Pilots who fly long-range camera flights want a 7-inch FPV quadcopter that arrives built and tuned, lifts a large battery plus an action camera, and can be repaired in a field after a crash. We are a specialist maker selling through dealers. They stock spares from many sources, so every wearing part must fit the common patterns. The owner supplies the battery, radio and goggles. The shelf price should be about €350 without battery.

The pilot steers by the live picture, so the view must stay steady and as free of propellers as we can make it. It flies outdoors in dry weather, with long cruising, steady climbs and full-power bursts of a few seconds.

| Need | Target or limit |
|---|---|
| Yearly volume | 5,000 |
| Works cost | €150 at most |
| Size class | 7-inch propellers, 295 mm between diagonal motors |
| Payload on top, battery included | 1.2 kg |
| Lift in a burst | 24 N a rotor |
| Battery | six cells, 22.2 V (25.2 V full), up to 120 x 45 mm in plan, XT60 plug |
| Mass without battery | 520 g at most |
| Height standing, without battery | 100 mm at most |
| Sag at a rotor under full lift | 3 mm at most |
| Camera tilt, set by hand | 0 to 45° upward |
| Replacing a broken rotor support | 8 screws at most, no soldering |
| Air temperature | 0 to 40 °C |
| Control boards | 30.5 x 30.5 mm, M3 |
| Motor seat | four M3 on 16 to 19 mm circles |
| Propeller seat | 5 mm shaft, M5 nut |
| Camera | 19 mm wide, M2 in each side |
| Radio | 915 MHz control, 5.8 GHz analogue video, SMA antenna |

The designer's answer:

**What the rotors must do**

Craft and payload weigh 0.47 + 1.2 = 1.67 kg, or 16.4 N, so each rotor hovers at 4.1 N. The burst of 24 N a rotor is the structural case: it bends the rotor supports and pulls each rotor upward out of its bearings.

**Stance and frame**

| Choice | Taken | Rejected, and why |
|---|---|---|
| Stance | motors 194 mm apart lengthwise, 222 across | Square, 208.5 each way: the lens sees 23° to each side before a disc, against 31° here |
| Frame | four bolted arms | One X-shaped plate: a blank of about 224 x 265 mm against four of 156 x 25, nearly four times the sheet, and a crash scraps it all |
| Arm clamp | two small link plates | One full plate: it would fill the height where the speed controller lies and lift both boards by 2 mm |
| Video antenna | 30° above horizontal | Upright: 25 + 94 = 119 mm high, over the limit |

The 178 mm discs clear each other by 16 mm lengthwise and 44 mm across. A centred 120 x 45 mm pack has its corners 96 mm from the rotor axes, so it clears the blades by 7 mm.

Flat routed sheet needs no moulds, and narrow arms nest well on it. The cost aim decides both.

**Arms: stiffness decides the sheet**

The arm is 12 x 5 mm and stands 111 mm out of its clamp. At the end of the plain shank the stress is 24 x 107 / 50 = 51 MPa. Phenolic laminate is cheap and routs from flat sheet, but at about 8 GPa the sag would be 24 x 111³ / (3 x 8,000 x 125) = 11 mm, which misses the limit. The plates and arms are therefore cut from woven carbon and epoxy sheet of 50 GPa, where the same sum gives 1.8 mm. The sheet is that stiff only along its threads, so every arm is routed lengthwise along them. At 45° to them it has about 15 GPa, and the sag would be 5.8 mm.

Each root lies between the 3 mm bottom plate and a 2 mm link plate on two M3 screws. The outer screw enters a nut pressed into the link plate, the inner one a standoff. Both come out from below. Four motor screws and the taped lead cover complete an arm change, with the motor leads still soldered.

**Rotor drive**

At 1,350 rpm a volt, 22.2 V gives 30,000 rpm unloaded, so the propeller needs no gearing. An outrunner puts its magnets at a large radius and carries the propeller directly.

| Per rotor | Needed | Available |
|---|---|---|
| Hover, 4.1 N | about 0.055 N m | 0.14 N m lasting, at 20 A |
| Burst, 24 N | about 0.32 N m | 0.35 N m, at 55 A |

The burst figure comes from 481 W of ideal power at an assumed 65 % efficiency, over 2,304 rad/s (22,000 rpm).

The stator has twelve teeth and the bell fourteen magnets, with a 0.3 mm gap. The flux ring's wall is 1.15 mm, which keeps it below saturation. Two 4 x 9 x 4 mm bearings carry the shaft. Thrust runs from nut to shaft, end screw, O-ring, washer and lower bearing. The O-ring preloads the bearings with an estimated 14 N, so in a burst it gives a little and the shaft lifts off the upper bearing. Lift only widens the 1 mm between cap and coils.

A blade of about 2.1 g, centred near 37 mm, pulls 0.0021 x 2,304² x 0.037 = 410 N. Its root is about 29 mm² in section, so the mean stress is 14 MPa. With bending I estimate 40 MPa, against about 100 MPa for glass-filled nylon. Fatigue is not in that sum: a run of repeated bursts must show whether the root has to be thicker.

**Camera and antennas in the crash zone**

The camera hangs between two side plates on one M2 screw a side, which is both pivot and clamp. Its back corners sweep 13.3 mm and the bottom plate lies 14 mm below the pivot. The side plates stand 0.05 mm higher than the standoffs, so the top plate clamps them.

Both antennas sit in soft mounts pushed over the rear standoffs. They give in a crash and need no screws.

**Pieces, materials and processes at 5,000 a year**

| Pieces | Material | Process | What it asks of the shape |
|---|---|---|---|
| Plates, arms, nose lip | woven carbon and epoxy sheet | routed | inside corners no tighter than the cutter |
| Standoffs | aluminium 6061-T6 | turned, tapped | round, the same at both ends |
| Motor base, bell cap | aluminium 7075-T6 | turned, milled, anodised | milled features reached along the axis |
| Shaft | stainless steel 420 | turned, hardened, ground | plain journal |
| Laminations, 33 a motor | electrical steel NO20, 0.2 mm | stamped | a flat to align the stack |
| Flux ring | mild steel S235 | turned | plain bore |
| Propellers | PA6-GF30 | injection moulded, bore drilled | edges at least 0.4 mm, 1° hub draft |
| Antenna mounts | TPU | injection moulded | bores that stretch over their posts |
| Lead covers | PVC | extruded, sawn | constant section |
| Control boards | FR4 | etched, reflowed | 4 mm holes for grommets |

At 20,000 propellers a year, a mould for each hand pays. Bearings, magnets, screws, camera, transmitter, receiver, antennas, connectors and capacitor are bought.

**Power and wiring**

The plug feeds two 4 mm leads, bent no tighter than 12 mm. Each is a 3 mm wire with thin PTFE insulation in a 0.5 mm sleeve; silicone wire would fill the 4 mm by itself. The sleeve is shrunk on, so that a tie grips the wire through it. A tie through the bottom plate takes their pull before the solder joints do. The speed controller has four 50 A channels with 40 V switches, and a capacitor and suppressor guard the rail. Three 2 mm leads from each motor run under a cover on the arm. An eight-wire harness joins the two boards. The video coax keeps a loop of slack under the transmitter.

**Assembly and service**

1. Build stators and bells, and balance each bell.
2. Clamp the arms, then fit nose lip and standoffs.
3. Fit motors and lead covers.
4. Fit receiver and antenna mounts, then speed controller, flight controller and transmitter.
5. Press in the camera plates and close the top plate with eight screws.
6. Fit the video antenna and, after the motors' directions are checked, the propellers.

A propeller changes with one nut. The boards are reached by lifting the top plate.

**Check against the brief**

The model below still lacks rewound motors, a stronger speed controller, a battery strap and a seat for the action camera. It cannot be released without them.

| Target | Verdict |
|---|---|
| 5,000 a year | the processes suit it; the hours to rout 20,000 arms and wind 20,000 motors are still to be worked out |
| €150 works cost | not costed yet, which must be done before release; flat sheet, nested arms and moulded propellers serve it, carbon sheet adds to it, and the stronger speed controller will too |
| Size class | met: 178 mm propellers, 294.8 mm diagonal |
| 1.2 kg payload | hover torque in hand by calculation; flight to be tested. The battery strap and a seat for the action camera aren't in the model yet |
| 24 N a rotor | missed at 22.2 V, and to be tested; the torque margin is under a tenth, and I expect 22,000 rpm only on a full pack. At 22.2 V I estimate 20,400 rpm, which gives 24 x (20.4 / 22)² = 21 N. The motors need fewer turns, to be worked out, and will draw more current. A full pack would then drive them to 22,000 x 22 / 20.4 = 23,700 rpm, which takes 0.32 x (23.7 / 22)² = 0.37 N m, more than they have, so the flight controller holds them to 22,000 rpm |
| Battery | voltage and plan size met, 7 mm from the blades; the plug's current is a weak spot |
| 520 g | to be weighed again: 470 g as drawn with bare control boards, which leaves 50 g for their components, the battery strap, the action camera's seat and the stronger speed controller with any heat sink |
| 100 mm height | met: about 83 mm, at the plug |
| 3 mm sag | 1.8 mm for the arm alone; the yield of clamp and bottom plate is to be added, and if the total passes 3 mm those plates must be thicker |
| Camera 0 to 45° | met: -10 to 80° |
| Support change | met: six screws, no soldering |
| 0 to 40 °C | to be tested |
| Boards, motor, propeller, camera and radio interfaces | met: 30.5 x 30.5 mm, M3; four M3 on 16 to 19 mm; 5 mm shaft, M5 nut; 19 mm, M2; 915 MHz, 5.8 GHz analogue, SMA |
| Steady view, free of propellers | clear for 31° to each side, so a wider lens sees the discs; steadiness to be tested in flight, with soft camera bushes if it shakes |
| Built and tuned | built by the steps above; the flight controller's settings are still to be found |

Weak spots that stay open:

- The plug is rated at 60 A. Left free, a steady climb would draw 80 A and heat it, and a burst draws 170 A. For the same burst power at 22.2 V the rewound motors will take about 170 x 25.2 / 22.2 = 193 A. The flight controller limits lasting current to 60 A, which slows climbs, and bursts to a time that is still to be found by testing the plug.
- A burst takes 55 A through a 50 A channel, for seconds only. The speed controller must be exchanged for one rated for the rewound motors' burst, with its cut-off well above their 193 A: the present one, at 200 A in the battery rail, could stop all four in flight.
- The speed controller has no heat sink, lies outside the propeller discs and relies on the airflow of flight. It cannot carry climbing current in still air. Its successor must be tested in a climb at 60 A and 40 °C. If it runs too hot it needs a heat sink, for which 6 mm are free below the board and which adds some mass.
- The stator sheets are of NO20, a 0.2 mm grade, because M270-35A is a 0.35 mm grade and would lose more at the iron's 2.6 kHz. Motor temperature still needs testing.
- There is no fuse or switch. The plug is the only isolator. A fuse could drop the craft in flight, so sleeves guard the battery leads against chafing through on the conductive carbon, which could start a fire. A chafe test must prove the sleeves, and the client has yet to answer whether to fly without a fuse.

design.py (build123d, millimetres) builds the pieces and their assembly, and ends with product, the parts list, where each made piece names the folder of its shop programs. Its other words: bodies: what moves as one, the first standing still; joins: how the copies of a body hold; joints: a tree, each at 0 in the pose drawn; holds_by: the pair that keeps a setting, or hand, or load; cables: drawn only; order: each copy with the way it comes from, and how far; show: about six seconds of the product at work; carries: the load of its use; yearly: how many are made in a year; spec: the ratings, loads, sizes and flows of such a product; drives: what moves each axis; tools: tool points with their payload; balances: it walks, flies, swims or balances. Part 1 of 2:

FILE: design.py
"""7-inch FPV quadcopter on a 295 mm carbon frame. x forward, y left, z up."""
import math
from functools import cache

from build123d import *


UP = (Align.CENTER, Align.CENTER, Align.MIN)
DOWN = (Align.CENTER, Align.CENTER, Align.MAX)
SIDES = (1, -1)

# ---------------------------------------------------------------- frame
LAMINATE = "woven carbon and epoxy sheet T300 3K"  # 50 GPa or more along its threads, which run along each arm
PLATE_T, ARM_T, LINK_T, CHEEK_T, LIP_T = 3, 5, 2, 2.5, 2.5
EDGE_BREAK, WINDOW_R = 0.4, 0.85
BOTTOM_Z = 3  # the cap screws' heads are its feet
DECK_Z = BOTTOM_Z + PLATE_T
ARM_Z = DECK_Z + ARM_T
LINK_Z = ARM_Z + LINK_T
LONG_STANDOFF = 25
SHORT_STANDOFF = LONG_STANDOFF - ARM_T - LINK_T
ROOF_Z = DECK_Z + LONG_STANDOFF
TOP_Z = ROOF_Z + PLATE_T
STANDOFF_D, STANDOFF_WAIST, STANDOFF_KNURL, STANDOFF_THREAD = 5.3, 4.5, 4.5, 7
M3_HOLE, M2_HOLE, SINK_D, PRESS_NUT_HOLE = 3.1, 2.2, 6, 4.2
PRESS_NUT_SHANK = (4.28, 1.5)  # its knurl, 4.7 over the teeth, broaches the laminate; drawn plain
NOSE_POST, MID_POST, TAIL_POST, ARM_BOLT = (69, 15), (35.5, 9.8), (-86.5, 9.7), (26.5, 19.3)
STACK_PITCH, SMALL_STACK_PITCH = 30.5, 20  # standard board patterns 30.5 x 30.5 and 20 x 20
VTX_X = -61.3

MOTOR_X, MOTOR_Y, ARM_ANGLE, ARM_W = 97, 111, 55.5, 12
MOTOR_CIRCLES, SHAFT_END_HOLE = (16, 19), 7.5  # standard motor seat: four M3 on 16 or 19
# Outlines are halves, y >= 0; a third number is that corner's radius.
ARM_HEAD = [(26.5, 0, 1.5), (21.8, 4.6, 12), (16, 7.6, 12), (10.8, 8.5), (8.8, 11.4), (5, 12.3), (1.8, 9.8), (-1.8, 9.8), (-5, 12.3), (-9.3, 11.8), (-15, ARM_W / 2, 6)]
ARM_WINDOW = [(21, 0), (17.3, 2.9), (12.3, 3.5), (9, 0)]
ARM_ROOT = -107  # where the shank widens, from the motor
ROOT_OUTER = [(26.3, 24.2), (21.8, 21.6), (21.6, 16.8), (28, 10, 4)]
ROOT_INNER = [(33.5, 3.8), (39.8, 6.3), (40.8, 10), (39.6, 15.5, 3)]
ROOT_BUTT = (28, 33.5)  # left and right roots butt on the centre line
LINK_EDGE = [(*ROOT_INNER[0], 4), *ROOT_INNER[1:3], (40, 15), (31, 21.5, 4), *ROOT_OUTER[:3], (24.5, 11, 4)]  # its middle takes both arms' bending

TOP_EDGE = [(69.5, 0, 9), (70.3, 5.5, 4), (73.5, 8.6, 3), (78, 9.3, 0.5), (78, 12, 3), (74.8, 16.2, 8), (69.5, 19, 8), (64.5, 19.3), (60, 15.2, 4), (41, 14.5), (39, 16), (31.5, 15.1), (29.5, 12.9),
            (5.5, 12.9), (4, 13.5), (-4, 13.5), (-5.5, 12.9), (-29.5, 12.9), (-31.5, 15.3), (-39, 16), (-44.5, 11.8, 4), (-69.5, 9.4, 5), (-77.5, 14.8), (-90.3, 12.3), (-93.8, 6.6, 1), (-84, 5.7), (-82, 3.8)]
LATTICE = [[(0.9, 1.3), (11.6, 1.3), (0.9, 10.3)], [(5.3, 9.5), (15, 1.7), (25, 9.5)], [(17.8, 1.3), (35.2, 1.3), (28.3, 9.7)]]
TOP_TAIL_WINDOW = [(-39.3, 2.8), (-43, 6.1), (-64, 4.4), (-66.8, 0, 3)]
TOP_NOSE_WINDOW = [(58, 2.2), (67.3, 2), (67.3, 5), (60.5, 7.6), (58, 6)]
TOP_STRAP_SLOT = [(44.2, 9.5), (40, 2.5)]
TOP_VENTS, TOP_VENT_Y, TOP_EYE_X, TOP_EYE_D = (47.3, 53.5, 59.7), 11, -74.5, 7.5

BOTTOM_EDGE = [(81.2, 0, 20), (80.6, 6.5), (84, 9.3, 1), (81.3, 14.2, 8), (75, 17.6, 10), (66, 19), (62.8, 15.2), (41, 16.8), (26.5, 24.4), (18, 18.6, 4), (11.8, 18.4), (10, 16.6),
               (-10, 16.6), (-11.8, 18.4), (-18, 18.6, 4), (-26.5, 24.4), (-40, 15.5), (-44.3, 18), (-48.5, 18), (-53.5, 12.3), (-69.5, 11.2), (-76, 18.6), (-79.8, 16.5), (-81.5, 13.6), (-89.8, 13.4), (-92, 8.5), (-89.5, 5)]
BOTTOM_WINDOWS = [[(41.5, 1.5), (53.5, 1.5), (47, 10.3)], [(50.5, 11.3), (57, 2), (64, 2), (64, 11)], [(67.5, 1.3), (77.8, 1.3), (76.5, 6.6), (67.5, 6.6)],
                  [(15, 2), (25, 2), (25, 8.5), (21.5, 11.5), (15, 9.5)], [(-15, 2), (-25, 2), (-25, 8.5), (-21.5, 11.5), (-15, 9.5)],
                  [(-6, 2), (6, 2), (5, 11), (-5, 11)], [(-73, 1.5), (-81, 1.5), (-79, 8), (-73, 7)]]
LIP_EDGE = [(83.3, 0, 20), (82.6, 7), (86.3, 9.8, 1), (82.5, 15.5, 8), (75.3, 19.2, 10), (65.5, 20.3), (63, 17), (65.5, 9.5), (77, 8), (78.5, 5)]

# ---------------------------------------------------------------- camera
CAMERA_W, CAMERA_X, CAMERA_Z, CAMERA_TILT = 19, 74.8, 20, 30  # micro camera standard: 19 wide, M2 in each side
CAMERA_RANGE = (-10, 80)  # the top plate ends it both ways
CAMERA_BACK, LENS_D, LENS_FRONT = 10, 14, 12.6
CAMERA_CHAMFER, CAMERA_THREAD = 0.8, 4.5
CHEEK_TOP = ROOF_Z + 0.05  # proud of the standoffs, so that the top plate's screws clamp the camera plates
CHEEK_EDGE = [(66.5, DECK_Z, 0.5), (83.3, DECK_Z, 0.5), (79.5, 11.5, 5), (80.5, 16.5, 3), (88.3, 21.5, 1), (87.5, 24, 4), (83.5, 29.5, 12), (78.2, 33.5, 0.5), (78.2, CHEEK_TOP, 0), (61, CHEEK_TOP, 0.5), (61, 24), (66.5, 15, 5)]
TAB_X, TAB_L, TAB_H, TAB_PRESS, TAB_PLAY = 75, 8, 2.8, 0.04, 0.05  # tight along its slot, close across it
CHEEK_EYE = (70.3, 19)

# ---------------------------------------------------------------- motor 2806.5, heights from the arm's face
FOOT_H, FOOT_D, BASE_HUB_D = 3.2, 6.4, 15
COLUMN_D, COLUMN_H, COLUMN_FLAT, LEDGE_D, STATOR_Z = 11.5, 15, 5.4, 13, 7  # the flat clocks the stack
BEARING_BORE, BEARING_D, BEARING_W, BEARING_SPLIT = 4, 9, 4, (5.6, 6)  # 684
LOW_BEARING_Z, WEB_BORE, BEARING_FIT = 1.5, 7.6, 0.01
STATOR_STEEL = "electrical steel NO20"  # a 0.2 mm grade
STATOR_D, STATOR_BORE, SHEET_T, SHEETS, TEETH, POLES = 28, 11.55, 0.2, 33, 12, 14
STACK_H, BORE_FLAT = SHEETS * SHEET_T, COLUMN_FLAT + (STATOR_BORE - COLUMN_D) / 2
TOOTH_W, YOKE_R, SHOE_R, SLOT_MOUTH = 2.2, 7.4, 13, 1.6
EPOXY_T = 0.15  # on teeth, slots and end faces; the rim and the seat on the ledge are masked
COIL_FROM, COIL_TO, COIL_W, COIL_RISE = 8.3, 12.6, (4.3, 5.1), 1.6
AIR_GAP, MAGNET_T, MAGNET_H, MAGNET_ARC = 0.3, 1, 7, 19
BELL_D, RING_Z, RING_H = 33, 5.6, 10
RING_BORE = 30.7  # its wall carries the magnets' flux under 1.7 T
CAP_Z, CAP_LIP, CAP_RECESS_D, CAP_FLOOR, CAP_RIM, CAP_CROWN = RING_Z + RING_H, 1.8, 29, 0.6, 1.6, 3.2
COMB_H, POCKET_ARC = 1.5, MAGNET_ARC + 0.3  # the spigot ends in teeth that space the magnets
MAGNET_Z = CAP_Z - CAP_LIP - MAGNET_H
SEAT_D, SEAT_Z, PRESS, BOND_GAP = 11, 20.3, 0.03, 0.04
CAP_BORE, VENT_FROM, VENT_TO, THIN_SPOKE, WIDE_SPOKE = 5.2, 6.3, 14.5, 1.3, 2.2
JOURNAL_D, COLLAR_D, SHOULDER_D, SHOULDER_H = BEARING_BORE - 0.01, 6, 5.4, 0.4  # the journal slides in the bearings, which the O-ring preloads
PROP_SHAFT_D, SHAFT_TOP, THREAD_FROM, SHAFT_BORE, SHAFT_BORE_DEPTH, END_THREAD = 5, 34.5, 25.5, 2, 12, 6.5  # standard 5 mm propeller shaft, M5
SHIM_T, O_RING_FITTED = 0.5, 0.8
SHIM_D, END_HEAD_D, END_HEAD_H = 5.8, 6, 1.3  # washer and screw head cover the O-ring, which carries the thrust
SHAFT_END = LOW_BEARING_Z - SHIM_T - O_RING_FITTED

# ---------------------------------------------------------------- propeller 7 x 3.7 x 3
HUB_D, HUB_H, HUB_BORE, BLADES, CAMBER, DRAFT = 13, 7, 5.1, 3, 0.04, 1
BLADE_PLASTIC = "PA6-GF30"
ROOT_FILLET = 1
LAND = 0.4  # the blade's edges are no thinner, so that the glass nylon fills them
HUB_CORE_R, HUB_CORE_D, HUB_CORE_DEPTH = 4.5, 1.8, 5  # a cored hole between each two blades, in the underside
# radius; y of trailing and leading edge; z of both; greatest thickness; thickness at the edges
BLADE = [(3, -4.6, 4.6, 3.2, 3.9, 4, 2.2), (7.5, -4.7, 4.9, 2.4, 4.8, 3.6, 1.7), (12, -5.5, 6.4, 1.4, 6.1, 2.9, 1.1), (19, -6.8, 8.7, 0.9, 7.4, 2.4, 0.7), (26, -7.3, 9.8, 0.9, 8, 2.1, 0.5),
         (33, -7.4, 10.2, 1, 8, 1.9, LAND), (40, -7.1, 10.2, 1.3, 7.7, 1.7, LAND), (47, -6.7, 10, 1.7, 7.2, 1.55, LAND), (54, -6.2, 9.6, 2.1, 6.6, 1.4, LAND), (61, -5.6, 8.9, 2.4, 6, 1.25, LAND),
         (68, -5, 8, 2.7, 5.6, 1.1, LAND), (75, -4.4, 6.9, 2.9, 5.2, 1, LAND), (82, -3.7, 5.5, 3.1, 4.8, 0.85, LAND), (89, -3.1, 3.9, 3.3, 4.5, 0.7, LAND)]
AIRFOIL = [(0, 0), (0.2, 0.42), (0.45, 0.83), (0.7, 1), (0.88, 0.8), (1, 0.2)]  # share of the chord, share of the thickness above the edges'
BLADE_TIP = [(88.9, -3.6), (87.6, 2), (83, 5.8)]
NUT_H, NUT_FLANGE, NUT_FLATS, NUT_METAL = 7.1, 11.8, 8, 5  # DIN 6926 M5
# name, x and y side, way of turning seen from above, first blade's angle
ROTORS = [("front left", 1, 1, -1, 13), ("front right", 1, -1, 1, 97), ("rear right", -1, -1, -1, 71), ("rear left", -1, 1, 1, 45)]
COVER_FROM, COVER_L, COVER_W, COVER_H, COVER_WALL = -105, 83.5, 9.4, 3.2, 1
MOTOR_LEAD_D, MOTOR_LEAD_PITCH = 2, 2.1

# ---------------------------------------------------------------- boards
BOARD_T, BOARD_W, BOARD_HOLE = 1.6, 37, 4
GROMMET_D, GROMMET_FLANGE, SPACER_D, LOW_SPACER, HIGH_SPACER = 6, 1, 5, 5, 7
ESC_Z = DECK_Z + LOW_SPACER + GROMMET_FLANGE
FC_Z = ESC_Z + BOARD_T + 2 * GROMMET_FLANGE + HIGH_SPACER
ESC_W, PHASE_PITCH, PHASE_PAD_Y, ESC_TAB_X, ESC_TAB_W = 40, 4.1, 18, -23, 20
BATTERY_PAD, BATTERY_HOLE, CAP_PAD, CAP_HOLE = (-19.5, 6), 3.5, (-21.6, 2.5), 0.8
FC_WAIST = 35.4
USB_X, USB_MOUTH, USB_SIZE = 2, -19.2, (8.9, 7.3, 3.2)  # USB type C receptacle
SOCKET_MOUTH, SOCKET_DEPTH, SOCKET_H, WIRE_PITCH, WIRE_D = 17.6, 4.3, 2.9, 1, 0.7  # JST SH, 1 mm pitch
REAR_SOCKET_Y = 6.5  # receiver on the left, video transmitter on the right
CAN_D, CAN_L, CAN_X, CAN_Z, CAN_LEG = 10, 17, -23.5, 21.7, 0.6
VTX_POST, VTX_POST_D, VTX_T, VTX_W, VTX_WAIST, VTX_SINK_H, VTX_LID_W, VTX_LID_T = 8, 3.5, 1.2, 36, 32, 4.8, 26, 1
VTX_Z = DECK_Z + VTX_POST
VTX_LID_Z = VTX_Z + VTX_T + VTX_SINK_H
VTX_LID_SCREWS, VTX_SOCKET_X = (31.5, 21.5), 15
RX_X, RX_SIZE = -62, (14, 11, 4.2)  # with its foam tape

# ---------------------------------------------------------------- tail
LOW_SLEEVE_D, LOW_SLEEVE_H, HIGH_SLEEVE_D, HIGH_SLEEVE_H, SLEEVE_BORE = 8.6, 10.5, 7.6, 8.5, 5  # the bores stretch over the standoffs' knurls
PRONG_PLAN = [(-88, 6.3), (-118.8, 8.4), (-118.8, 14.3), (-88, 12.2)]
PRONG_SIDE = [(-88, 0), (-118.8, 0), (-118.8, 5.6), (-105.3, 8.3), (-102.8, 5.8), (-88, 5.8)]
DIPOLE_X, DIPOLE_Z, DIPOLE_SPAN, DIPOLE_D, DIPOLE_BAR, DIPOLE_EYE = -109.5, 10.3, 148, 4, 37, 3.8  # the closed eyes stretch over the bar
TIE_HOLE, TIE_HOLE_D, BRIDGE_X, BRIDGE_SIZE = (-116, 2.6), 2.4, -92.5, (3, 14, 2)
ANTENNA_ANGLE, SMA_X, SMA_Z, SMA_WALL, SMA_HOLE, SMA_D = 30, -98, 25, 3, 6.5, 6.35  # SMA bulkhead, 1/4-36 UNS
SMA_PITCH = 25.4 / 36
SMA_MOUNT_H, SMA_MOUNT_W, SMA_NUT_H, SMA_EYE, SMA_EYE_D = 14.5, 15, 1.8, 7, 2.2
SMA_FLATS, SMA_HEX_H = 8, 2  # the socket's hexagon lies in a pocket of its size behind the wall
ANTENNA_L, ANTENNA_CAP_D, ANTENNA_CAP_H = 94, 14, 7
PLUG_X, PLUG_Z, PLUG_LEAN, PLUG_SIZE, PLUG_SHEATH, PLUG_PINS = -93.7, 60, 20, (8.2, 15.8, 15), 7.5, 7.2  # XT60
PLUG_KEY, PLUG_PANEL = 2, (12, 3.6)
PIN_D, PIN_Z, BATTERY_LEAD_D = 3.5, 5, 4  # the lead over its sleeve
STRIPPED, LEAD_BEND, LEAD_FREE, LEAD_SPLAY = 3.5, 3 * BATTERY_LEAD_D, 22, 9
LEAD_DROP, LEAD_Y, LEAD_RISE, LEAD_CREST = (-86, 3), (RX_SIZE[1] + BATTERY_LEAD_D) / 2 + 0.2, (-46.5, 4.2), -36.5  # corners of the left lead's way
LEAD_FLANK = (-9, 7.5)  # its straight beside the receiver
TIE_X, TIE_W, TIE_T, TIE_HEAD, TIE_SLOT_Y = -31, 2.5, 0.7, (3.6, 3, 2.2), 9


def pair(point):
    return [(point[0], s * point[1]) for s in SIDES]


def four(point):
    return [(a * point[0], b * point[1]) for a in SIDES for b in SIDES]


def both_halves(half):
    return [*half, *[(p[0], -p[1], *p[2:]) for p in reversed(half) if p[1]]]


def polar(r, angle):
    return r * math.cos(math.radians(angle)), r * math.sin(math.radians(angle))


def rounded(points, radius=1.5):
    """A polygon with round corners: straights and tangent arcs."""
    corners = []
    for before, p, after in zip([points[-1], *points], points, [*points[1:], points[0]]):
        corner, r = Vector(*p[:2]), p[2] if len(p) > 2 else radius
        a, b = ((Vector(*q[:2]) - corner).normalized() for q in (before, after))
        half = math.radians(a.get_angle(b)) / 2
        back = r / math.tan(half)
        corners.append([corner + a * back, corner + (a + b).normalized() * (r / math.sin(half) - r), corner + b * back] if back > 0.01 else [corner])
    edges = [Edge.make_three_point_arc(*c) for c in corners if len(c) == 3]
    edges += [Edge.make_line(c[-1], d[0]) for c, d in zip(corners, [*corners[1:], corners[0]])]
    with BuildSketch() as shape:
        make_face(edges)
    return shape.sketch


def turned(points):
    """The half section (radius, height) of a round piece."""
    with BuildSketch(Plane.XZ) as section:
        Polygon(*points, align=None)
    return section.sketch


def top_rim(part):
    return part.faces().filter_by(Plane.XY).sort_by(Axis.Z)[-1].outer_wire().edges()


STACK_HOLES = four((STACK_PITCH / 2, STACK_PITCH / 2))
VTX_HOLES = [(VTX_X + x, y) for x, y in STACK_HOLES]
POSTS = [*pair(NOSE_POST), *pair(TAIL_POST), *four(MID_POST)]
CHEEK_Y = (CAMERA_W + CHEEK_T) / 2
MOTOR_SCREWS = [polar(MOTOR_CIRCLES[1] / 2, 45 + 90 * k) for k in range(4)]


def on_arm(point):
    """A point of the frame, seen from the front left motor along its arm."""
    v = Vector(point[0] - MOTOR_X, point[1] - MOTOR_Y).rotate(Axis.Z, -ARM_ANGLE)
    return (v.X, v.Y, *point[2:])


# ================================================================ frame
def make_bottom_plate():
    with BuildPart() as plate:
        extrude(rounded(both_halves(BOTTOM_EDGE)), PLATE_T)
        chamfer(top_rim(plate), EDGE_BREAK)
        with BuildSketch():
            for window in BOTTOM_WINDOWS:
                add(rounded(window, WINDOW_R))
            with Locations((TAB_X, CHEEK_Y)):
                Rectangle(TAB_L - TAB_PRESS, CHEEK_T + TAB_PLAY)
                with GridLocations(TAB_L - TAB_PRESS - 2 * WINDOW_R, CHEEK_T + TAB_PLAY, 2, 2):
                    Circle(WINDOW_R)  # the cutter's reliefs
            with Locations((RX_X, TIE_SLOT_Y)):
                SlotOverall(TIE_W + 2.2, 2 * WINDOW_R)
            mirror(about=Plane.XZ)
            with Locations(*POSTS, *four(ARM_BOLT), *STACK_HOLES, *four((SMALL_STACK_PITCH / 2, SMALL_STACK_PITCH / 2))):
                Circle(M3_HOLE / 2)
            with Locations(*VTX_HOLES):
                Circle(M2_HOLE / 2)
        extrude(amount=PLATE_T, mode=Mode.SUBTRACT)
    return plate.part


def make_top_plate():
    with BuildPart() as plate:
        extrude(rounded(both_halves(TOP_EDGE)), PLATE_T)
        chamfer(top_rim(plate), EDGE_BREAK)
        with BuildSketch():
            for window in LATTICE:
                add(rounded(window, WINDOW_R))
            mirror(about=Plane.YZ)
            add(rounded(TOP_NOSE_WINDOW, WINDOW_R))
            with Locations(*[(x, TOP_VENT_Y) for x in TOP_VENTS]):
                SlotOverall(3.6, 2.2, rotation=65)
            with Locations((TOP_EYE_X, 6)):
                SlotOverall(3.2, 2 * WINDOW_R)
            mirror(about=Plane.XZ)
            add(rounded(both_halves(TOP_TAIL_WINDOW), WINDOW_R))
            add(rounded(both_halves(TOP_STRAP_SLOT), WINDOW_R))
            with Locations((TOP_EYE_X, 0)):
                Circle(TOP_EYE_D / 2)
        extrude(amount=PLATE_T, mode=Mode.SUBTRACT)
        with Locations(*[(x, y, PLATE_T) for x, y in POSTS]):
            CounterSinkHole(M3_HOLE / 2, SINK_D / 2, counter_sink_angle=90)
    return plate.part


@cache
def make_left_arm():
    """Front left and rear right. The origin is on the motor's axis."""
    root = [*ROOT_OUTER, (ROOT_BUTT[0], 0.05, 0.5), (ROOT_BUTT[1], 0.05, 0.5), *ROOT_INNER]
    edge = [*ARM_HEAD, (ARM_ROOT, ARM_W / 2, 3), *map(on_arm, root), (ARM_ROOT, -ARM_W / 2, 3), *both_halves(ARM_HEAD)[len(ARM_HEAD):]]
    with BuildPart() as arm:
        extrude(rounded(edge), ARM_T)
        chamfer(top_rim(arm), EDGE_BREAK)
        with BuildSketch():
            add(rounded(both_halves(ARM_WINDOW), 1.3))
            Circle(SHAFT_END_HOLE / 2)
            with PolarLocations(sum(MOTOR_CIRCLES) / 4, 4, 45):
                SlotCenterToCenter((MOTOR_CIRCLES[1] - MOTOR_CIRCLES[0]) / 2, M3_HOLE)
            with Locations(on_arm(MID_POST), on_arm(ARM_BOLT)):
                Circle(M3_HOLE / 2)
        extrude(amount=ARM_T, mode=Mode.SUBTRACT)
    return arm.part


def make_right_arm():
    with BuildPart() as arm:
        add(mirror(make_left_arm(), Plane.XZ, mode=Mode.PRIVATE))
    return arm.part


def make_link_plate():
    """Clamps a pair of arm roots to the bottom plate."""
    with BuildPart() as plate:
        extrude(rounded(both_halves(LINK_EDGE)), LINK_T)
        chamfer(top_rim(plate), EDGE_BREAK)
        with Locations(*pair(MID_POST)):
            Hole(M3_HOLE / 2)
        with Locations(*pair(ARM_BOLT)):
            Hole(PRESS_NUT_HOLE / 2)
    return plate.part


def make_nose_lip():
    with BuildPart() as lip:
        extrude(rounded(both_halves(LIP_EDGE)), LIP_T)
        with Locations(*[Location((x, y, 0), (180, 0, 0)) for x, y in pair(NOSE_POST)]):
            CounterSinkHole(M3_HOLE / 2, SINK_D / 2, counter_sink_angle=90)
    return lip.part


def make_camera_plate():
    """Drawn flat: its y is the height above the floor."""
    tab = [(TAB_X - TAB_L / 2, DECK_Z, 0), (TAB_X - TAB_L / 2, DECK_Z - TAB_H, 0.5), (TAB_X + TAB_L / 2, DECK_Z - TAB_H, 0.5), (TAB_X + TAB_L / 2, DECK_Z, 0)]
    with BuildPart() as plate:
        with BuildSketch():
            add(rounded([CHEEK_EDGE[0], *tab, *CHEEK_EDGE[1:]]))
            # The cutter's reliefs let tab and shoulder seat
            with Locations(*[(TAB_X + s * (TAB_L / 2 + WINDOW_R), DECK_Z) for s in SIDES]):
                Circle(WINDOW_R, mode=Mode.SUBTRACT)
            with Locations((CHEEK_EDGE[8][0] - WINDOW_R, CHEEK_TOP)):
                Circle(WINDOW_R, mode=Mode.SUBTRACT)
            with Locations(CHEEK_EYE):
                SlotOverall(6, 2, rotation=100, mode=Mode.SUBTRACT)
            with Locations((CAMERA_X, CAMERA_Z)):
                Circle(M2_HOLE / 2, mode=Mode.SUBTRACT)
        extrude(amount=CHEEK_T)
    return plate.part


def standoff_section(length):
    r, waist, knurl = STANDOFF_D / 2, STANDOFF_WAIST / 2, STANDOFF_KNURL
    half = [(r - 0.3, 0), (r, 0.3), (r, knurl), (waist, knurl + 1)]
    return [*half, *[(x, length - z) for x, z in reversed(half)]]


def standoff(length):
    """Knurled at both ends, drilled through and tapped M3 from each."""
    with BuildPart() as post:
        revolve(turned([(1.25, 0), *standoff_section(length), (1.25, length)]), Axis.Z)
        with Locations((0, 0, 0), (0, 0, length - STANDOFF_THREAD)):
            Cylinder(1.5, STANDOFF_THREAD, align=UP, mode=Mode.SUBTRACT)
    return post.part


def make_long_standoff():
    return standoff(LONG_STANDOFF)


def make_short_standoff():
    return standoff(SHORT_STANDOFF)


def cover_section():
    w, h, t = COVER_W / 2, COVER_H, COVER_WALL
    half = [(w - t - 0.6, h - t), (w - t, h - t - 0.6), (w - t, 0), (w, 0), (w, h - 1.1), (w - 0.3, h - 0.4), (w - 1.1, h)]
    return [*half, *[(-y, z) for y, z in reversed(half)]]


def make_lead_cover():
    with BuildPart() as cover:
        with BuildSketch(Plane.YZ):
            Polygon(*cover_section(), align=None)
        extrude(amount=COVER_L)
    return cover.part


# ================================================================ motor
def base_plan():
    """Four feet round the hub; the leads leave between two of them."""
    with BuildSketch() as plan:
        Circle(BASE_HUB_D / 2)
        for angle in (45, 135):
            SlotCenterToCenter(MOTOR_CIRCLES[1], FOOT_D, rotation=angle)
        fillet([v for v in plan.vertices() if abs(math.hypot(v.X, v.Y) - BASE_HUB_D / 2) < 0.01 and abs(v.Y) > 0.1], 1.8)
    return plan.sketch


def make_motor_base():
    seat, top = (BEARING_D - BEARING_FIT) / 2, COLUMN_H
    with BuildPart() as base:
        extrude(base_plan(), FOOT_H)
        revolve(turned([(0, 0), (LEDGE_D / 2, 0), (LEDGE_D / 2, STATOR_Z), (COLUMN_D / 2, STATOR_Z), (COLUMN_D / 2, top - 0.3), (COLUMN_D / 2 - 0.3, top), (0, top)]), Axis.Z)
        low, high = LOW_BEARING_Z + BEARING_W, top - BEARING_W
        revolve(turned([(0, 0), (seat + 0.3, 0), (seat, 0.3), (seat, low), (WEB_BORE / 2, low), (WEB_BORE / 2, high), (seat, high), (seat, top - 0.3), (seat + 0.3, top), (0, top)]), Axis.Z, mode=Mode.SUBTRACT)
        with Locations((COLUMN_FLAT, 0, STATOR_Z)):
            Box(1, COLUMN_D, top, align=(Align.MIN, Align.CENTER, Align.MIN), mode=Mode.SUBTRACT)
        with Locations(*MOTOR_SCREWS):
            Hole(1.5)
    return base.part


def stator_slot():
    """The slot between two teeth, about the x axis, run out past the rim."""
    half = 180 / TEETH
    flank = [Vector(math.sqrt(r * r - (TOOTH_W / 2) ** 2), -TOOTH_W / 2).rotate(Axis.Z, half) for r in (YOKE_R, SHOE_R)]
    return both_halves([(flank[0].X, flank[0].Y, 0.3), (flank[1].X, flank[1].Y, 0.3), (SHOE_R + 0.3, SLOT_MOUTH / 2, 0.3), (STATOR_D / 2 + 0.6, SLOT_MOUTH / 2, 0.3)])


def make_lamination():
    with BuildPart() as sheet:
        with BuildSketch():
            Circle(STATOR_D / 2)
            Circle(STATOR_BORE / 2, mode=Mode.SUBTRACT)
            with Locations((BORE_FLAT, 0)):
                Rectangle(1, STATOR_BORE / 2, align=(Align.MIN, Align.CENTER))
            slot = rounded(stator_slot())
            with PolarLocations(0, TEETH):
                add(slot, mode=Mode.SUBTRACT)
        extrude(amount=SHEET_T)
    return sheet.part


def make_insulation():
    """The epoxy coat between iron and wire; z = 0 is the stack's underside."""
    slot = rounded(stator_slot())
    with BuildSketch() as lined:
        offset(slot, -EPOXY_T)
    with BuildPart() as coat:
        with BuildSketch(Plane.XY.offset(-EPOXY_T)):
            Circle(STATOR_D / 2 - EPOXY_T)
            Circle(LEDGE_D / 2 + EPOXY_T, mode=Mode.SUBTRACT)
            with PolarLocations(0, TEETH):
                add(lined.sketch, mode=Mode.SUBTRACT)
        extrude(amount=STACK_H + 2 * EPOXY_T)
        with BuildSketch():
            Circle(STATOR_D / 2)
            with PolarLocations(0, TEETH):
                add(slot, mode=Mode.SUBTRACT)
        extrude(amount=STACK_H, mode=Mode.SUBTRACT)
    return coat.part


def make_winding():
    """Twelve coils on the coated teeth, and their cross-overs; z = 0 is the stack's underside."""
    with BuildPart() as coil:
        for radius, width in zip((COIL_FROM, COIL_TO), COIL_W):
            with BuildSketch(Plane.YZ.offset(radius)):
                with Locations((0, STACK_H / 2)):
                    RectangleRounded(width, STACK_H + 2 * COIL_RISE, 1.3)
        loft()
        with Locations((0, 0, STACK_H / 2)):
            Box(STATOR_D, TOOTH_W + 2 * EPOXY_T, STACK_H + 2 * EPOXY_T, mode=Mode.SUBTRACT)
    with BuildPart() as winding:
        with PolarLocations(0, TEETH, 180 / TEETH):
            add(coil.part)
        revolve(turned([(COIL_FROM + 0.5, -COIL_RISE - 0.6), (COIL_FROM + 2.5, -COIL_RISE - 0.6), (COIL_FROM + 2.5, -COIL_RISE + 0.2), (COIL_FROM + 0.5, -COIL_RISE + 0.2)]), Axis.Z)
    return winding.part


def ring(inner, outer, height):
    with BuildPart() as part:
        Cylinder(outer / 2, height, align=UP)
        Hole(inner / 2)
    return part.part


def make_bearing_inner():
    return ring(BEARING_BORE, BEARING_SPLIT[0], BEARING_W)


def make_bearing_outer():
    with BuildPart() as race:
        add(ring(BEARING_SPLIT[1], BEARING_D, BEARING_W))
        chamfer(race.edges().filter_by(GeomType.CIRCLE).group_by(SortBy.RADIUS)[-1], 0.15)
    return race.part


COLLAR_TOP = CAP_Z + CAP_FLOOR
SHAFT_LOWER = [(JOURNAL_D / 2 - 0.15, SHAFT_END), (JOURNAL_D / 2, SHAFT_END + 0.4), (JOURNAL_D / 2, COLUMN_H), (SHOULDER_D / 2, COLUMN_H), (SHOULDER_D / 2, COLUMN_H + SHOULDER_H), (COLLAR_D / 2, COLUMN_H + SHOULDER_H), (COLLAR_D / 2, COLLAR_TOP)]
SHAFT_UPPER = [((CAP_BORE + PRESS) / 2, COLLAR_TOP), ((CAP_BORE + PRESS) / 2, SEAT_Z - 0.8), (PROP_SHAFT_D / 2, SEAT_Z - 0.3), (PROP_SHAFT_D / 2, SHAFT_TOP - 0.5), (PROP_SHAFT_D / 2 - 0.5, SHAFT_TOP)]
END_HOLE = END_THREAD + 2


def make_shaft():
    with BuildPart() as shaft:
        top, low = SHAFT_TOP - SHAFT_BORE_DEPTH, SHAFT_END + END_HOLE
        revolve(turned([(1.5, SHAFT_END), *SHAFT_LOWER, *SHAFT_UPPER, (SHAFT_BORE / 2, SHAFT_TOP), (SHAFT_BORE / 2, top), (0, top - 0.36),
                        (0, low + 0.45), (1.25, low), (1.25, SHAFT_END + END_THREAD), (1.5, SHAFT_END + END_THREAD)]), Axis.Z)
    return shaft.part


def make_flux_ring():
    with BuildPart() as band:
        r, R = RING_BORE / 2, BELL_D / 2
        revolve(turned([(r, 0), (R - 0.3, 0), (R, 0.3), (R, RING_H), (r + 0.2, RING_H), (r, RING_H - 0.3)]), Axis.Z)
    return band.part


def make_magnet():
    inner = STATOR_D / 2 + AIR_GAP
    with BuildPart() as magnet:
        with BuildSketch(Plane.XZ):
            with Locations((inner, 0)):
                Rectangle(MAGNET_T, MAGNET_H, align=(Align.MIN, Align.MIN))
        revolve(axis=Axis.Z, revolution_arc=MAGNET_ARC)
    return magnet.part


CAP_OUTSIDE = [(BELL_D / 2, 0), (BELL_D / 2, CAP_RIM - 0.4), (BELL_D / 2 - 0.4, CAP_RIM), (VENT_TO, CAP_RIM), (SEAT_D / 2, CAP_CROWN), (SEAT_D / 2, SEAT_Z - CAP_Z)]
SPIGOT_R = (RING_BORE - BOND_GAP) / 2
SPIGOT_H = CAP_LIP + COMB_H
CAP_SPIGOT = [(SPIGOT_R - 0.2, -SPIGOT_H), (SPIGOT_R, -SPIGOT_H + 0.4), (SPIGOT_R, 0)]


def cap_vents():
    """Six vents between three thin spokes and three that flare into the rim."""
    def beside(spoke, r, off):
        return polar(r, spoke + math.degrees(math.asin(off / r)))
    with BuildSketch() as vents:
        with BuildLine():
            rim = ThreePointArc(beside(0, VENT_TO, 3.2), polar(VENT_TO, 35), beside(60, VENT_TO, -THIN_SPOKE / 2))
            Polyline(rim @ 1, beside(60, VENT_FROM, -THIN_SPOKE / 2), beside(0, VENT_FROM, WIDE_SPOKE / 2), beside(0, VENT_TO - 3.5, WIDE_SPOKE / 2), rim @ 0)
        make_face()
        fillet(vents.vertices(), 1.25)
        mirror(about=Plane.XZ)
    with BuildSketch() as pattern:
        with PolarLocations(0, 3):
            add(vents.sketch)
    return pattern.sketch


def make_bell_cap():
    """z = 0 is the face that the flux ring stops on."""
    with BuildPart() as cap:
        bore = CAP_BORE / 2
        revolve(turned([*CAP_SPIGOT, *CAP_OUTSIDE, (bore, SEAT_Z - CAP_Z), (bore, -SPIGOT_H)]), Axis.Z)
        with BuildSketch(Plane.XY.offset(-CAP_LIP)):
            with PolarLocations(0, POLES):
                Polygon(*both_halves([polar(BELL_D / 2, POCKET_ARC / 2), polar(STATOR_D / 2, POCKET_ARC / 2)])[::-1], align=None)
        extrude(amount=-COMB_H, mode=Mode.SUBTRACT)
        extrude(cap_vents(), CAP_CROWN + 1, mode=Mode.SUBTRACT)
        with Locations((0, 0, CAP_FLOOR)):
            Cylinder(CAP_RECESS_D / 2, CAP_FLOOR + SPIGOT_H, align=DOWN, mode=Mode.SUBTRACT)
    return cap.part


def make_shim():
    return ring(BEARING_BORE + 0.05, SHIM_D, SHIM_T)


def make_o_ring():
    with BuildPart() as seal:
        Torus(2.5, 0.5)
    return seal.part


# ================================================================ propeller
def camber_line(row):
    """Points (y, z, half thickness) from the trailing to the leading edge."""
    _, y0, y1, z0, z1, thick, edge = row
    y0, y1 = y0 + edge / 2, y1 - edge / 2
    return [(y0 + u * (y1 - y0), z0 + u * (z1 - z0) + 4 * CAMBER * (y1 - y0) * u * (1 - u), (edge + share * (thick - edge)) / 2) for u, share in AIRFOIL]


def blade_section(row):
    """Back and face, joined by a round nose and a round tail."""
    spots, line = [u for u, _ in AIRFOIL], camber_line(row)
    upper, lower = ([Vector(row[0], y, z + s * half) for y, z, half in line] for s in SIDES)
    back, face = (Edge.make_spline(points, parameters=spots) for points in (upper, lower))
    nose, tail = (Edge.make_bezier(back @ k, back @ k + (back % k) * reach, face @ k + (face % k) * reach, face @ k) for k, reach in ((1, 1.2 * line[-1][2]), (0, -1.2 * line[0][2])))
    return Face(Wire([back, nose, face, tail]))


def hub_cores():
    with BuildPart() as cores:
        with PolarLocations(HUB_CORE_R, BLADES, 180 / BLADES):
            Cone(HUB_CORE_D / 2, HUB_CORE_D / 2 - 0.1, HUB_CORE_DEPTH, align=UP)
    return cores.part


@cache
def make_propeller_ccw():
    with BuildPart() as blade:
        loft([blade_section(row) for row in BLADE])
        with BuildSketch():
            with BuildLine():
                tip = Spline(*BLADE_TIP)
                Polyline(tip @ 1, (BLADE_TIP[-1][0], 12), (95, 12), (95, BLADE_TIP[0][1]), tip @ 0)
            make_face()
        extrude(amount=HUB_H, mode=Mode.SUBTRACT)
    with BuildPart() as propeller:
        Cone(HUB_D / 2, HUB_D / 2 - HUB_H * math.tan(math.radians(DRAFT)), HUB_H, align=UP, rotation=(0, 0, 60))
        with PolarLocations(0, BLADES):
            add(blade.part)
        hub = propeller.faces().filter_by(GeomType.CONE)[0]
        fillet([edge for root in hub.inner_wires() for edge in root.edges()], ROOT_FILLET)
        Hole(HUB_BORE / 2)
        add(hub_cores(), mode=Mode.SUBTRACT)
    return propeller.part


def make_propeller_cw():
    with BuildPart() as propeller:
        add(mirror(make_propeller_ccw(), Plane.XZ, mode=Mode.PRIVATE))
    return propeller.part


def make_propeller_nut():
    with BuildPart() as nut:
        with BuildSketch():
            RegularPolygon(NUT_FLATS / 2, 6, major_radius=False)
        extrude(amount=NUT_METAL)
        revolve(turned([(0, 0), (NUT_FLANGE / 2, 0), (NUT_FLANGE / 2, 0.9), (3.95, 1.8), (3.95, NUT_H - 0.5), (3.6, NUT_H), (3.4, NUT_H), (3.4, NUT_METAL), (0, NUT_METAL)]), Axis.Z)
        Hole(PROP_SHAFT_D / 2)
    return nut.part


def make_nut_insert():
    return ring(PROP_SHAFT_D, 6.8, NUT_H - NUT_METAL)


# ================================================================ boards
def make_speed_controller():
    with BuildPart() as board:
        with BuildSketch():
            RectangleRounded(BOARD_W, BOARD_W, (BOARD_W - STACK_PITCH) / 2)
            RectangleRounded(6 * PHASE_PITCH - 0.6, ESC_W, 0.8)
            with Locations((ESC_TAB_X / 2, 0)):
                RectangleRounded(-ESC_TAB_X, ESC_TAB_W, 1)
            with GridLocations(PHASE_PITCH, ESC_W, 5, 2):
                Circle(0.6, mode=Mode.SUBTRACT)  # between the motor pads
            with Locations(*STACK_HOLES):
                Circle(BOARD_HOLE / 2, mode=Mode.SUBTRACT)
            with Locations(*pair(CAP_PAD)):
                Circle(CAP_HOLE / 2, mode=Mode.SUBTRACT)
            with Locations(*pair(BATTERY_PAD)):
                Circle(BATTERY_HOLE / 2, mode=Mode.SUBTRACT)
        extrude(amount=BOARD_T)
    return board.part


def eared(width, waist, ear):
    """A square board whose corners stand out round its four holes."""
    a, b = width / 2, waist / 2
    half = [(a, a, ear), (a - 2 * ear, a, 1), (a - 2 * ear - 2, b, 1)]
    return rounded(both_halves([*half, *[(-p[0], *p[1:]) for p in reversed(half)]]))


def make_flight_controller():
    with BuildPart() as board:
        extrude(eared(BOARD_W, FC_WAIST, 3), BOARD_T)
        with Locations(*STACK_HOLES):
            Hole(BOARD_HOLE / 2)
    return board.part


def make_usb_socket():
    """Its mouth is at y = 0 and faces -y."""
    w, depth, h = USB_SIZE
    with BuildPart() as socket:
        with BuildSketch(Plane.XZ):
            with Locations((0, h / 2)):
                RectangleRounded(w, h, 1.3)
        extrude(amount=-depth)
        with BuildSketch(Plane.XZ):
            with Locations((0, h / 2)):
                RectangleRounded(w - 0.6, h - 0.6, 1.1)
                Rectangle(6.7, 0.7, mode=Mode.SUBTRACT)
        extrude(amount=-6.2, mode=Mode.SUBTRACT)
    return socket.part


def socket(ways):
    """A keyed socket with its plug in; the wires leave at x = 0 toward +x."""
    with BuildPart() as body:
        Box(SOCKET_DEPTH, ways * WIRE_PITCH + 2, SOCKET_H, align=(Align.MAX, Align.CENTER, Align.MIN))
        with Locations((0, 0, SOCKET_H / 2)):
            Box(1.2, ways * WIRE_PITCH + 1, 1.9, align=(Align.MIN, Align.CENTER, Align.CENTER))
    return body.part


def make_capacitor():
    """The can's axis is x, its sealed end at x = 0; the legs bend down into the board."""
    reach, drop = CAP_PAD[0] - CAN_X, CAN_Z - ESC_Z + 0.5
    with BuildPart() as can:
        with Locations(Plane.YZ):
            Cylinder(CAN_D / 2, CAN_L, align=DOWN)
        fillet(can.edges().filter_by(GeomType.CIRCLE), 0.6)
        for _, y in pair(CAP_PAD):
            with BuildLine() as leg:
                FilletPolyline((-0.5, y, 0), (reach, y, 0), (reach, y, -drop), radius=1)
            with BuildSketch(Plane.YZ.offset(-0.5)):
                with Locations((y, 0)):
                    Circle(CAN_LEG / 2)
            sweep(path=leg.line)
    return can.part


def make_grommet():
    with BuildPart() as grommet:
        r, neck, f = GROMMET_D / 2, BOARD_HOLE / 2, GROMMET_FLANGE
        revolve(turned([(1.5, -f), (r, -f), (r, 0), (neck, 0), (neck, BOARD_T), (r, BOARD_T), (r, BOARD_T + f), (1.5, BOARD_T + f)]), Axis.Z)
    return grommet.part


def make_vtx_board():
    with BuildPart() as board:
        extrude(eared(VTX_W, VTX_WAIST, 2.7), VTX_T)
        with Locations(*STACK_HOLES):
            Hole(M2_HOLE / 2)
    return board.part


def make_vtx_sink():
    with BuildPart() as sink:
        with BuildSketch():
            RectangleRounded(VTX_W - 1, VTX_LID_W - 0.6, 1.5)
        extrude(amount=VTX_SINK_H)
        with Locations((0, 0, VTX_SINK_H / 2)):
            with GridLocations(3, 0, 9, 1):
                Box(1.6, VTX_LID_W - 3, VTX_SINK_H - 2, mode=Mode.SUBTRACT, align=(Align.CENTER, Align.CENTER, Align.CENTER))
    return sink.part


def make_vtx_lid():
    with BuildPart() as lid:
        with BuildSketch():
            RectangleRounded(VTX_W, VTX_LID_W, 1.5)
        extrude(amount=VTX_LID_T)
    return lid.part


def make_vtx_shield():
    with BuildPart() as shield:
        Box(17, VTX_LID_W - 0.6, 0.3, align=UP)
    return shield.part

def make_vtx_lid_screw():
    with BuildPart() as head:
        Cylinder(1.5, 0.9, align=UP)
        fillet(top_rim(head), 0.4)
        with Locations((0, 0, 0.9)):
            for angle in (0, 90):
                Box(1.7, 0.4, 1, rotation=(0, 0, angle), mode=Mode.SUBTRACT)
    return head.part


def make_receiver():
    with BuildPart() as receiver:
        Box(*RX_SIZE, align=UP)
        fillet(receiver.edges().filter_by(Axis.X), 0.9)
    return receiver.part


# ================================================================ camera
def make_camera():
    """It looks along x and tilts about y."""
    with BuildPart() as camera:
        with BuildSketch(Plane.YZ.offset(-CAMERA_BACK)):
            RectangleRounded(CAMERA_W, CAMERA_W, 2.5)
        extrude(amount=6)
        chamfer(camera.faces().sort_by(Axis.X)[0].edges(), CAMERA_CHAMFER)
        with BuildSketch(Plane.YZ.offset(6 - CAMERA_BACK)):
            RectangleRounded(CAMERA_W - 0.4, CAMERA_W - 0.4, 2.5)
        with BuildSketch(Plane.YZ.offset(1.5)):
            RectangleRounded(13.6, 13.6, 5)
        loft()
        Cylinder(2.2, CAMERA_W, rotation=(90, 0, 0))
        r = LENS_D / 2
        with BuildSketch():
            Polygon((1, 0), (1, 6), (2.2, 6), (2.2, r), (3.8, r), (3.8, 6), (6, 6), (7, r), (LENS_FRONT - 0.5, r), (LENS_FRONT, r - 0.5), (LENS_FRONT, 4.2), (LENS_FRONT - 1.2, 2), (LENS_FRONT - 1.2, 0), align=None)
        revolve(axis=Axis.X)  # lock ring, M12 neck and lens head
        with Locations(*[(0, s * CAMERA_W / 2, 0) for s in SIDES]):
            Cylinder(1, 2 * CAMERA_THREAD, rotation=(90, 0, 0), mode=Mode.SUBTRACT)
    return camera.part


def make_lens():
    with BuildPart() as lens:
        with BuildSketch():
            with BuildLine():
                dome = ThreePointArc((0, 1.9), (0.45, 1), (0.6, 0))
                Polyline(dome @ 1, (0, 0), dome @ 0)
            make_face()
        revolve(axis=Axis.X)
    return lens.part


# ================================================================ tail
def make_dipole_mount():
    """z = 0 stands on the bottom plate."""
    with BuildPart() as mount:
        with BuildSketch():
            Polygon(*PRONG_PLAN, align=None)
            mirror(about=Plane.XZ)
        extrude(amount=LOW_SLEEVE_H)
        with BuildSketch(Plane.XZ):
            add(rounded(PRONG_SIDE, 0.6))
        extrude(amount=20, both=True, mode=Mode.INTERSECT)
        with Locations(*pair(TAIL_POST)):
            Cylinder(LOW_SLEEVE_D / 2, LOW_SLEEVE_H, align=UP)
        with Locations((BRIDGE_X, 0)):
            Box(*BRIDGE_SIZE, align=UP)
        with BuildSketch(Plane.XZ):
            with Locations((DIPOLE_X, DIPOLE_Z - DECK_Z)):
                Circle(DIPOLE_EYE / 2)
            with Locations(TIE_HOLE):
                Circle(TIE_HOLE_D / 2)
        extrude(amount=20, both=True, mode=Mode.SUBTRACT)
        with Locations(*pair(TAIL_POST)):
            Hole(SLEEVE_BORE / 2)
    return mount.part


def make_dipole():
    """A T antenna along y; its lead leaves the stem toward +x."""
    with BuildPart() as dipole:
        end, bar = DIPOLE_SPAN / 2, DIPOLE_BAR / 2
        half = [(0, end), (1, end), (1.3, end - 0.4), (1.3, end - 11.5), (0.75, end - 12), (0.75, bar + 0.5), (DIPOLE_D / 2 - 0.5, bar), (DIPOLE_D / 2, bar - 0.6)]
        with BuildSketch():
            Polygon(*half, *[(x, -y) for x, y in reversed(half)], align=None)
        revolve(axis=Axis.Y)
        with BuildSketch(Plane.XY.offset(-2.2)):
            add(rounded(both_halves([(12.5, 2.3, 0.5), (3.5, 2.3, 4), (2.6, 7.4, 0.3), (-2.4, 7.4, 0.3), (-2.4, 2.5, 0.3), (-3.4, 2.5, 0.3)])))
        extrude(amount=4.4)
    return dipole.part


SMA_FACE = Plane((SMA_X, 0, SMA_Z), x_dir=(0, 1, 0), z_dir=(-math.cos(math.radians(ANTENNA_ANGLE)), 0, math.sin(math.radians(ANTENNA_ANGLE))))
SMA_IN_MOUNT = Pos(0, 0, -ROOF_Z) * SMA_FACE.location


def mount_wall(z, depth=0):
    """x of the antenna mount's sloping wall at a height under the top plate."""
    slope = math.radians(ANTENNA_ANGLE)
    return SMA_X + (z + ROOF_Z - SMA_Z) * math.tan(slope) + depth / math.cos(slope)


def socket_seat():
    """The socket's hole and the pocket for its hexagon; z = 0 is the wall's outer face."""
    with BuildPart() as seat:
        with BuildSketch():
            Circle(SMA_HOLE / 2)
        extrude(amount=-SMA_WALL)
        with BuildSketch(Plane.XY.offset(-SMA_WALL)):
            RegularPolygon(SMA_FLATS / 2, 6, major_radius=False)
        extrude(amount=-SMA_HEX_H)
    return seat.part


def moulded_antenna_mount():
    """z = 0 lies under the top plate."""
    low, thick = -SMA_MOUNT_H, SMA_WALL + SMA_HEX_H
    heel = low - thick * math.sin(math.radians(ANTENNA_ANGLE))
    wall = [(mount_wall(0), 0), (mount_wall(low), low), (mount_wall(heel, thick), heel)]
    with BuildPart() as mount:
        with BuildSketch(Plane.XZ):
            Polygon(*wall, (mount_wall(0, thick), 0), align=None)
        extrude(amount=SMA_MOUNT_W / 2, both=True)
        with BuildSketch(*[Plane.XZ.offset(s * (SMA_MOUNT_W / 2 - 0.9)) for s in SIDES]):
            Polygon(*wall, (TAIL_POST[0] - 2, -HIGH_SLEEVE_H), (TAIL_POST[0] - 2, 0), align=None)
        extrude(amount=0.9, both=True)
        with Locations(*pair(TAIL_POST)):
            Cylinder(HIGH_SLEEVE_D / 2, HIGH_SLEEVE_H, align=DOWN)
            Hole(SLEEVE_BORE / 2)
        with Locations(SMA_IN_MOUNT):
            add(socket_seat(), mode=Mode.SUBTRACT)
    return mount.part


def make_antenna_mount():
    with BuildPart() as mount:
        add(moulded_antenna_mount())
        with Locations(SMA_IN_MOUNT * Pos(0, SMA_EYE)):
            Hole(SMA_EYE_D / 2)
    return mount.part


def hexagon(flats, height, bore):
    with BuildPart() as nut:
        with BuildSketch():
            RegularPolygon(flats / 2, 6, major_radius=False)
        extrude(amount=height)
        corner = flats / math.sqrt(3)
        revolve(turned([(0, 0), (flats / 2, 0), (corner + 0.05, 0.3), (corner + 0.05, height - 0.3), (flats / 2, height), (0, height)]), Axis.Z, mode=Mode.INTERSECT)
        if bore:
            Hole(bore / 2)
    return nut.part


SMA_STUD = 6.5


def make_sma_socket():
    """z = 0 is the outer face of the mount's wall."""
    with BuildPart() as jack:
        with Locations((0, 0, -SMA_WALL - SMA_HEX_H)):
            add(hexagon(SMA_FLATS, SMA_HEX_H, 0))
            Cylinder(1.4, 4, align=DOWN)
        with Locations((0, 0, -SMA_WALL)):
            Cylinder(SMA_D / 2, SMA_WALL + SMA_STUD, align=UP)
    return jack.part


def make_antenna():
    with BuildPart() as antenna:
        cap, r = ANTENNA_L - ANTENNA_CAP_H, ANTENNA_CAP_D / 2
        revolve(turned([(0, SMA_STUD), (SMA_D / 2, SMA_STUD), (SMA_D / 2, SMA_NUT_H + 0.2), (3.7, SMA_NUT_H + 0.2), (3.7, 7.5), (3, 11), (2.4, 12), (2.2, 17), (1.7, 17.5),
                        (1.7, cap - 6), (2.5, cap - 5.5), (2.5, cap - 2.8), (r, cap), (r, ANTENNA_L - 0.6), (r - 0.6, ANTENNA_L), (0, ANTENNA_L)]), Axis.Z)
    return antenna.part


def keyed(t, w):
    """The XT60's section: its minus side has the two large corners."""
    return rounded([(t / 2, w / 2), (-t / 2, w / 2), (-t / 2, -w / 2, PLUG_KEY), (t / 2, -w / 2, PLUG_KEY)], 0.5)


def make_plug():
    """z = 0 is where the leads leave the sheath."""
    t, w, h = PLUG_SIZE
    with BuildPart() as plug:
        with BuildSketch():
            RectangleRounded(t - 1.8, w - 2.4, 1.2)
        with BuildSketch(Plane.XY.offset(PLUG_SHEATH - 1)):
            RectangleRounded(t, w, 1.2)
        loft()
        with BuildSketch(Plane.XY.offset(PLUG_SHEATH - 1)):
            RectangleRounded(t + 0.9, w + 0.9, 1.2)
        extrude(amount=1)
        with BuildSketch(Plane.XY.offset(PLUG_SHEATH)):
            add(keyed(t, w))
        extrude(amount=h)
        with BuildSketch(Plane.XY.offset(PLUG_SHEATH + h)):
            add(keyed(t - 1.2, w - 1.2))
        extrude(amount=-8, mode=Mode.SUBTRACT)
        with Locations(*[(s * t / 2, 0, PLUG_SHEATH + 1) for s in SIDES]):
            Box(0.6, *PLUG_PANEL, align=UP, mode=Mode.SUBTRACT)  # finger grips
        with Locations(*pair((0, PLUG_PINS / 2))):
            Hole(PIN_D / 2)
            Cylinder(BATTERY_LEAD_D / 2 + 0.1, PIN_Z, align=UP, mode=Mode.SUBTRACT)
    return plug.part


def make_plug_pin():
    with BuildPart() as pin:
        r, top = PIN_D / 2, PLUG_SHEATH + PLUG_SIZE[2] - PIN_Z - 1.2
        revolve(turned([(0, 0), (r, 0), (r, top - 0.3), (r - 0.3, top), (0.8, top), (0.8, top - 6), (0, top - 6)]), Axis.Z)
    return pin.part


def solder_joint():
    """The tinned end stands in the pad's hole, under its bead."""
    core, d = BATTERY_HOLE / 2 - 0.05, BATTERY_LEAD_D
    with BuildPart() as joint:
        revolve(turned([(0, -BOARD_T), (core, -BOARD_T), (core, 0), (d / 2 + 0.7, 0), (d / 2 + 0.5, d - 0.6), (d / 2 - 0.4, d + 0.2), (0, d + 0.2)]), Axis.Z)
        with Locations(Plane.YZ):
            with Locations((0, d / 2 + 0.2)):
                Cylinder(core, STRIPPED + 0.3, align=DOWN)
    return joint.part


def bundle_y(x):
    """The left lead on its last straight, which splays toward its pad."""
    return BATTERY_PAD[1] + (x - BATTERY_PAD[0]) * math.tan(math.radians(LEAD_SPLAY))


def battery_lead(side):
    """From a plug's pin through the top plate's notch, along the bottom plate beside the receiver and over the link plate, to its solder joint."""
    r, y, down = BATTERY_LEAD_D / 2, PLUG_PINS / 2, Vector(0, 0, -1).rotate(Axis.Y, -PLUG_LEAN)
    start, mouth = ((PLUG * Pos(0, y, z)).position for z in (PIN_Z, 0))
    lying, pad = DECK_Z + r, Vector(*BATTERY_PAD, ESC_TOP)
    way = [start, mouth + down * LEAD_FREE, (*LEAD_DROP, lying), *[(RX_X + reach, LEAD_Y, lying) for reach in LEAD_FLANK], (*LEAD_RISE, lying),
           *[(x, bundle_y(x), BUNDLE_Z) for x in (LEAD_CREST, pad.X - STRIPPED)]]
    with BuildPart() as lead:
        with BuildLine() as path:
            FilletPolyline(*[(x, side * y, z) for x, y, z in way], radius=LEAD_BEND)
        with BuildSketch(Plane(path.line @ 0, z_dir=down)):
            Circle(r)
        sweep(path=path.line)
        with Locations(Location((pad.X, side * pad.Y, pad.Z), (0, 0, side * LEAD_SPLAY))):
            add(solder_joint())
    return lead.part


def make_red_lead():
    return battery_lead(1)


def make_black_lead():
    return battery_lead(-1)


def strap(bundle, head):
    """A cable tie drawn tight round a bundle that lies along x."""
    with BuildPart() as tie:
        with BuildSketch(Plane.YZ):
            offset(bundle, TIE_T)
            add(bundle, mode=Mode.SUBTRACT)
        extrude(amount=TIE_W / 2, both=True)
        with Locations(head):
            Box(*TIE_HEAD, align=UP)
    return tie.part


def make_cable_tie():
    """Holds the capacitor on both battery leads; z = 0 is the capacitor's axis."""
    with BuildSketch() as bundle:
        Circle(CAN_D / 2)
        with Locations(*[(s * bundle_y(TIE_X + TIE_W / 2), BUNDLE_Z - CAN_Z) for s in SIDES]):
            Circle(BATTERY_LEAD_D / 2)
        make_hull()
    return strap(bundle.sketch, Rot(60, 0, 0) * Pos(0, 0, CAN_D / 2 + 0.1))


def make_anchor_tie():
    """The battery leads' strain relief: round both leads and the receiver, and through two slots round the bottom plate; z = 0 is the plate's top."""
    r, slot, top = BATTERY_LEAD_D / 2, TIE_SLOT_Y - WINDOW_R, RX_SIZE[2]
    with BuildSketch() as bundle:
        with Locations(*[(s * LEAD_Y, r) for s in SIDES]):
            Circle(r)
        Rectangle(RX_SIZE[1], top, align=(Align.CENTER, Align.MIN))
        make_hull()
        Rectangle(2 * slot, 2 * PLATE_T, mode=Mode.ADD)
    return strap(bundle.sketch, Pos(0, 0, top + 0.1))


# ================================================================ screws and nuts
def screw(d, length, head, key=0, sink=0):
    """head: its half section from the shank outward. key: hexagon socket; without it, a cross recess."""
    top = head[-1][1]
    with BuildPart() as part:
        revolve(turned([(0, -length), (d / 2 - 0.12 * d, -length), (d / 2, -length + 0.12 * d), (d / 2, -sink), *head, (0, top)]), Axis.Z)
        with BuildSketch(Plane.XY.offset(top)):
            if key:
                RegularPolygon(key / 2, 6, major_radius=False)
            else:
                Rectangle(d, 0.5)
                Rectangle(0.5, d)
        extrude(amount=-1.1, mode=Mode.SUBTRACT)
    return part.part


def cap_screw(length):
    return screw(3, length, [(2.75, 0), (2.75, 2.7), (2.5, 3)], 2.5)


def button_screw(length):
    return screw(3, length, [(2.85, 0), (2.85, 0.3), (2.3, 1), (1.3, 1.65)], 2)


def wafer_screw(length):
    r = END_HEAD_D / 2
    return screw(3, length, [(r, 0), (r, END_HEAD_H - 0.3), (r - 0.3, END_HEAD_H)], 2)


def flat_screw(length):
    return screw(3, length, [(SINK_D / 2, 0)], 2, SINK_D / 2 - 1.5)


def pan_screw(length):
    return screw(2, length, [(2, 0), (2, 0.7), (1.7, 1.3), (1.2, 1.6)])


def make_press_nut():
    r, length = PRESS_NUT_SHANK[0] / 2, PRESS_NUT_SHANK[1]
    with BuildPart() as nut:
        revolve(turned([(1.5, -length), (r - 0.2, -length), (r, 0.3 - length), (r, 0), (3.15, 0), (3.15, 1.2), (2.85, 1.5), (1.5, 1.5)]), Axis.Z)
    return nut.part


# ================================================================ places
def arm_place(a, b):
    return Location((a * MOTOR_X, b * MOTOR_Y, ARM_Z), (0, 0, b * (ARM_ANGLE if a > 0 else 180 - ARM_ANGLE)))


def at(points, z, flip=False):
    return [Location((x, y, z), (180 * flip, 0, 0)) for x, y in points]


SEATS = [arm_place(a, b) for _, a, b, _, _ in ROTORS]
BELLS = [Location((a * MOTOR_X, b * MOTOR_Y, ARM_Z), (0, 0, angle)) for _, a, b, _, angle in ROTORS]
CAMERA = Location((CAMERA_X, 0, CAMERA_Z), (0, -CAMERA_TILT, 0))
PIVOTS = [Location((CAMERA_X, s * (CAMERA_W / 2 + CHEEK_T), CAMERA_Z), (-90 * s, 0, 0)) for s in SIDES]
PLUG = Location((PLUG_X, 0, PLUG_Z), (0, -PLUG_LEAN, 0))
BEARING_HEIGHTS = (LOW_BEARING_Z, COLUMN_H - BEARING_W)
NUT_Z = SEAT_Z + HUB_H
ESC_TOP, FC_TOP, VTX_TOP = ESC_Z + BOARD_T, FC_Z + BOARD_T, VTX_LID_Z + VTX_LID_T
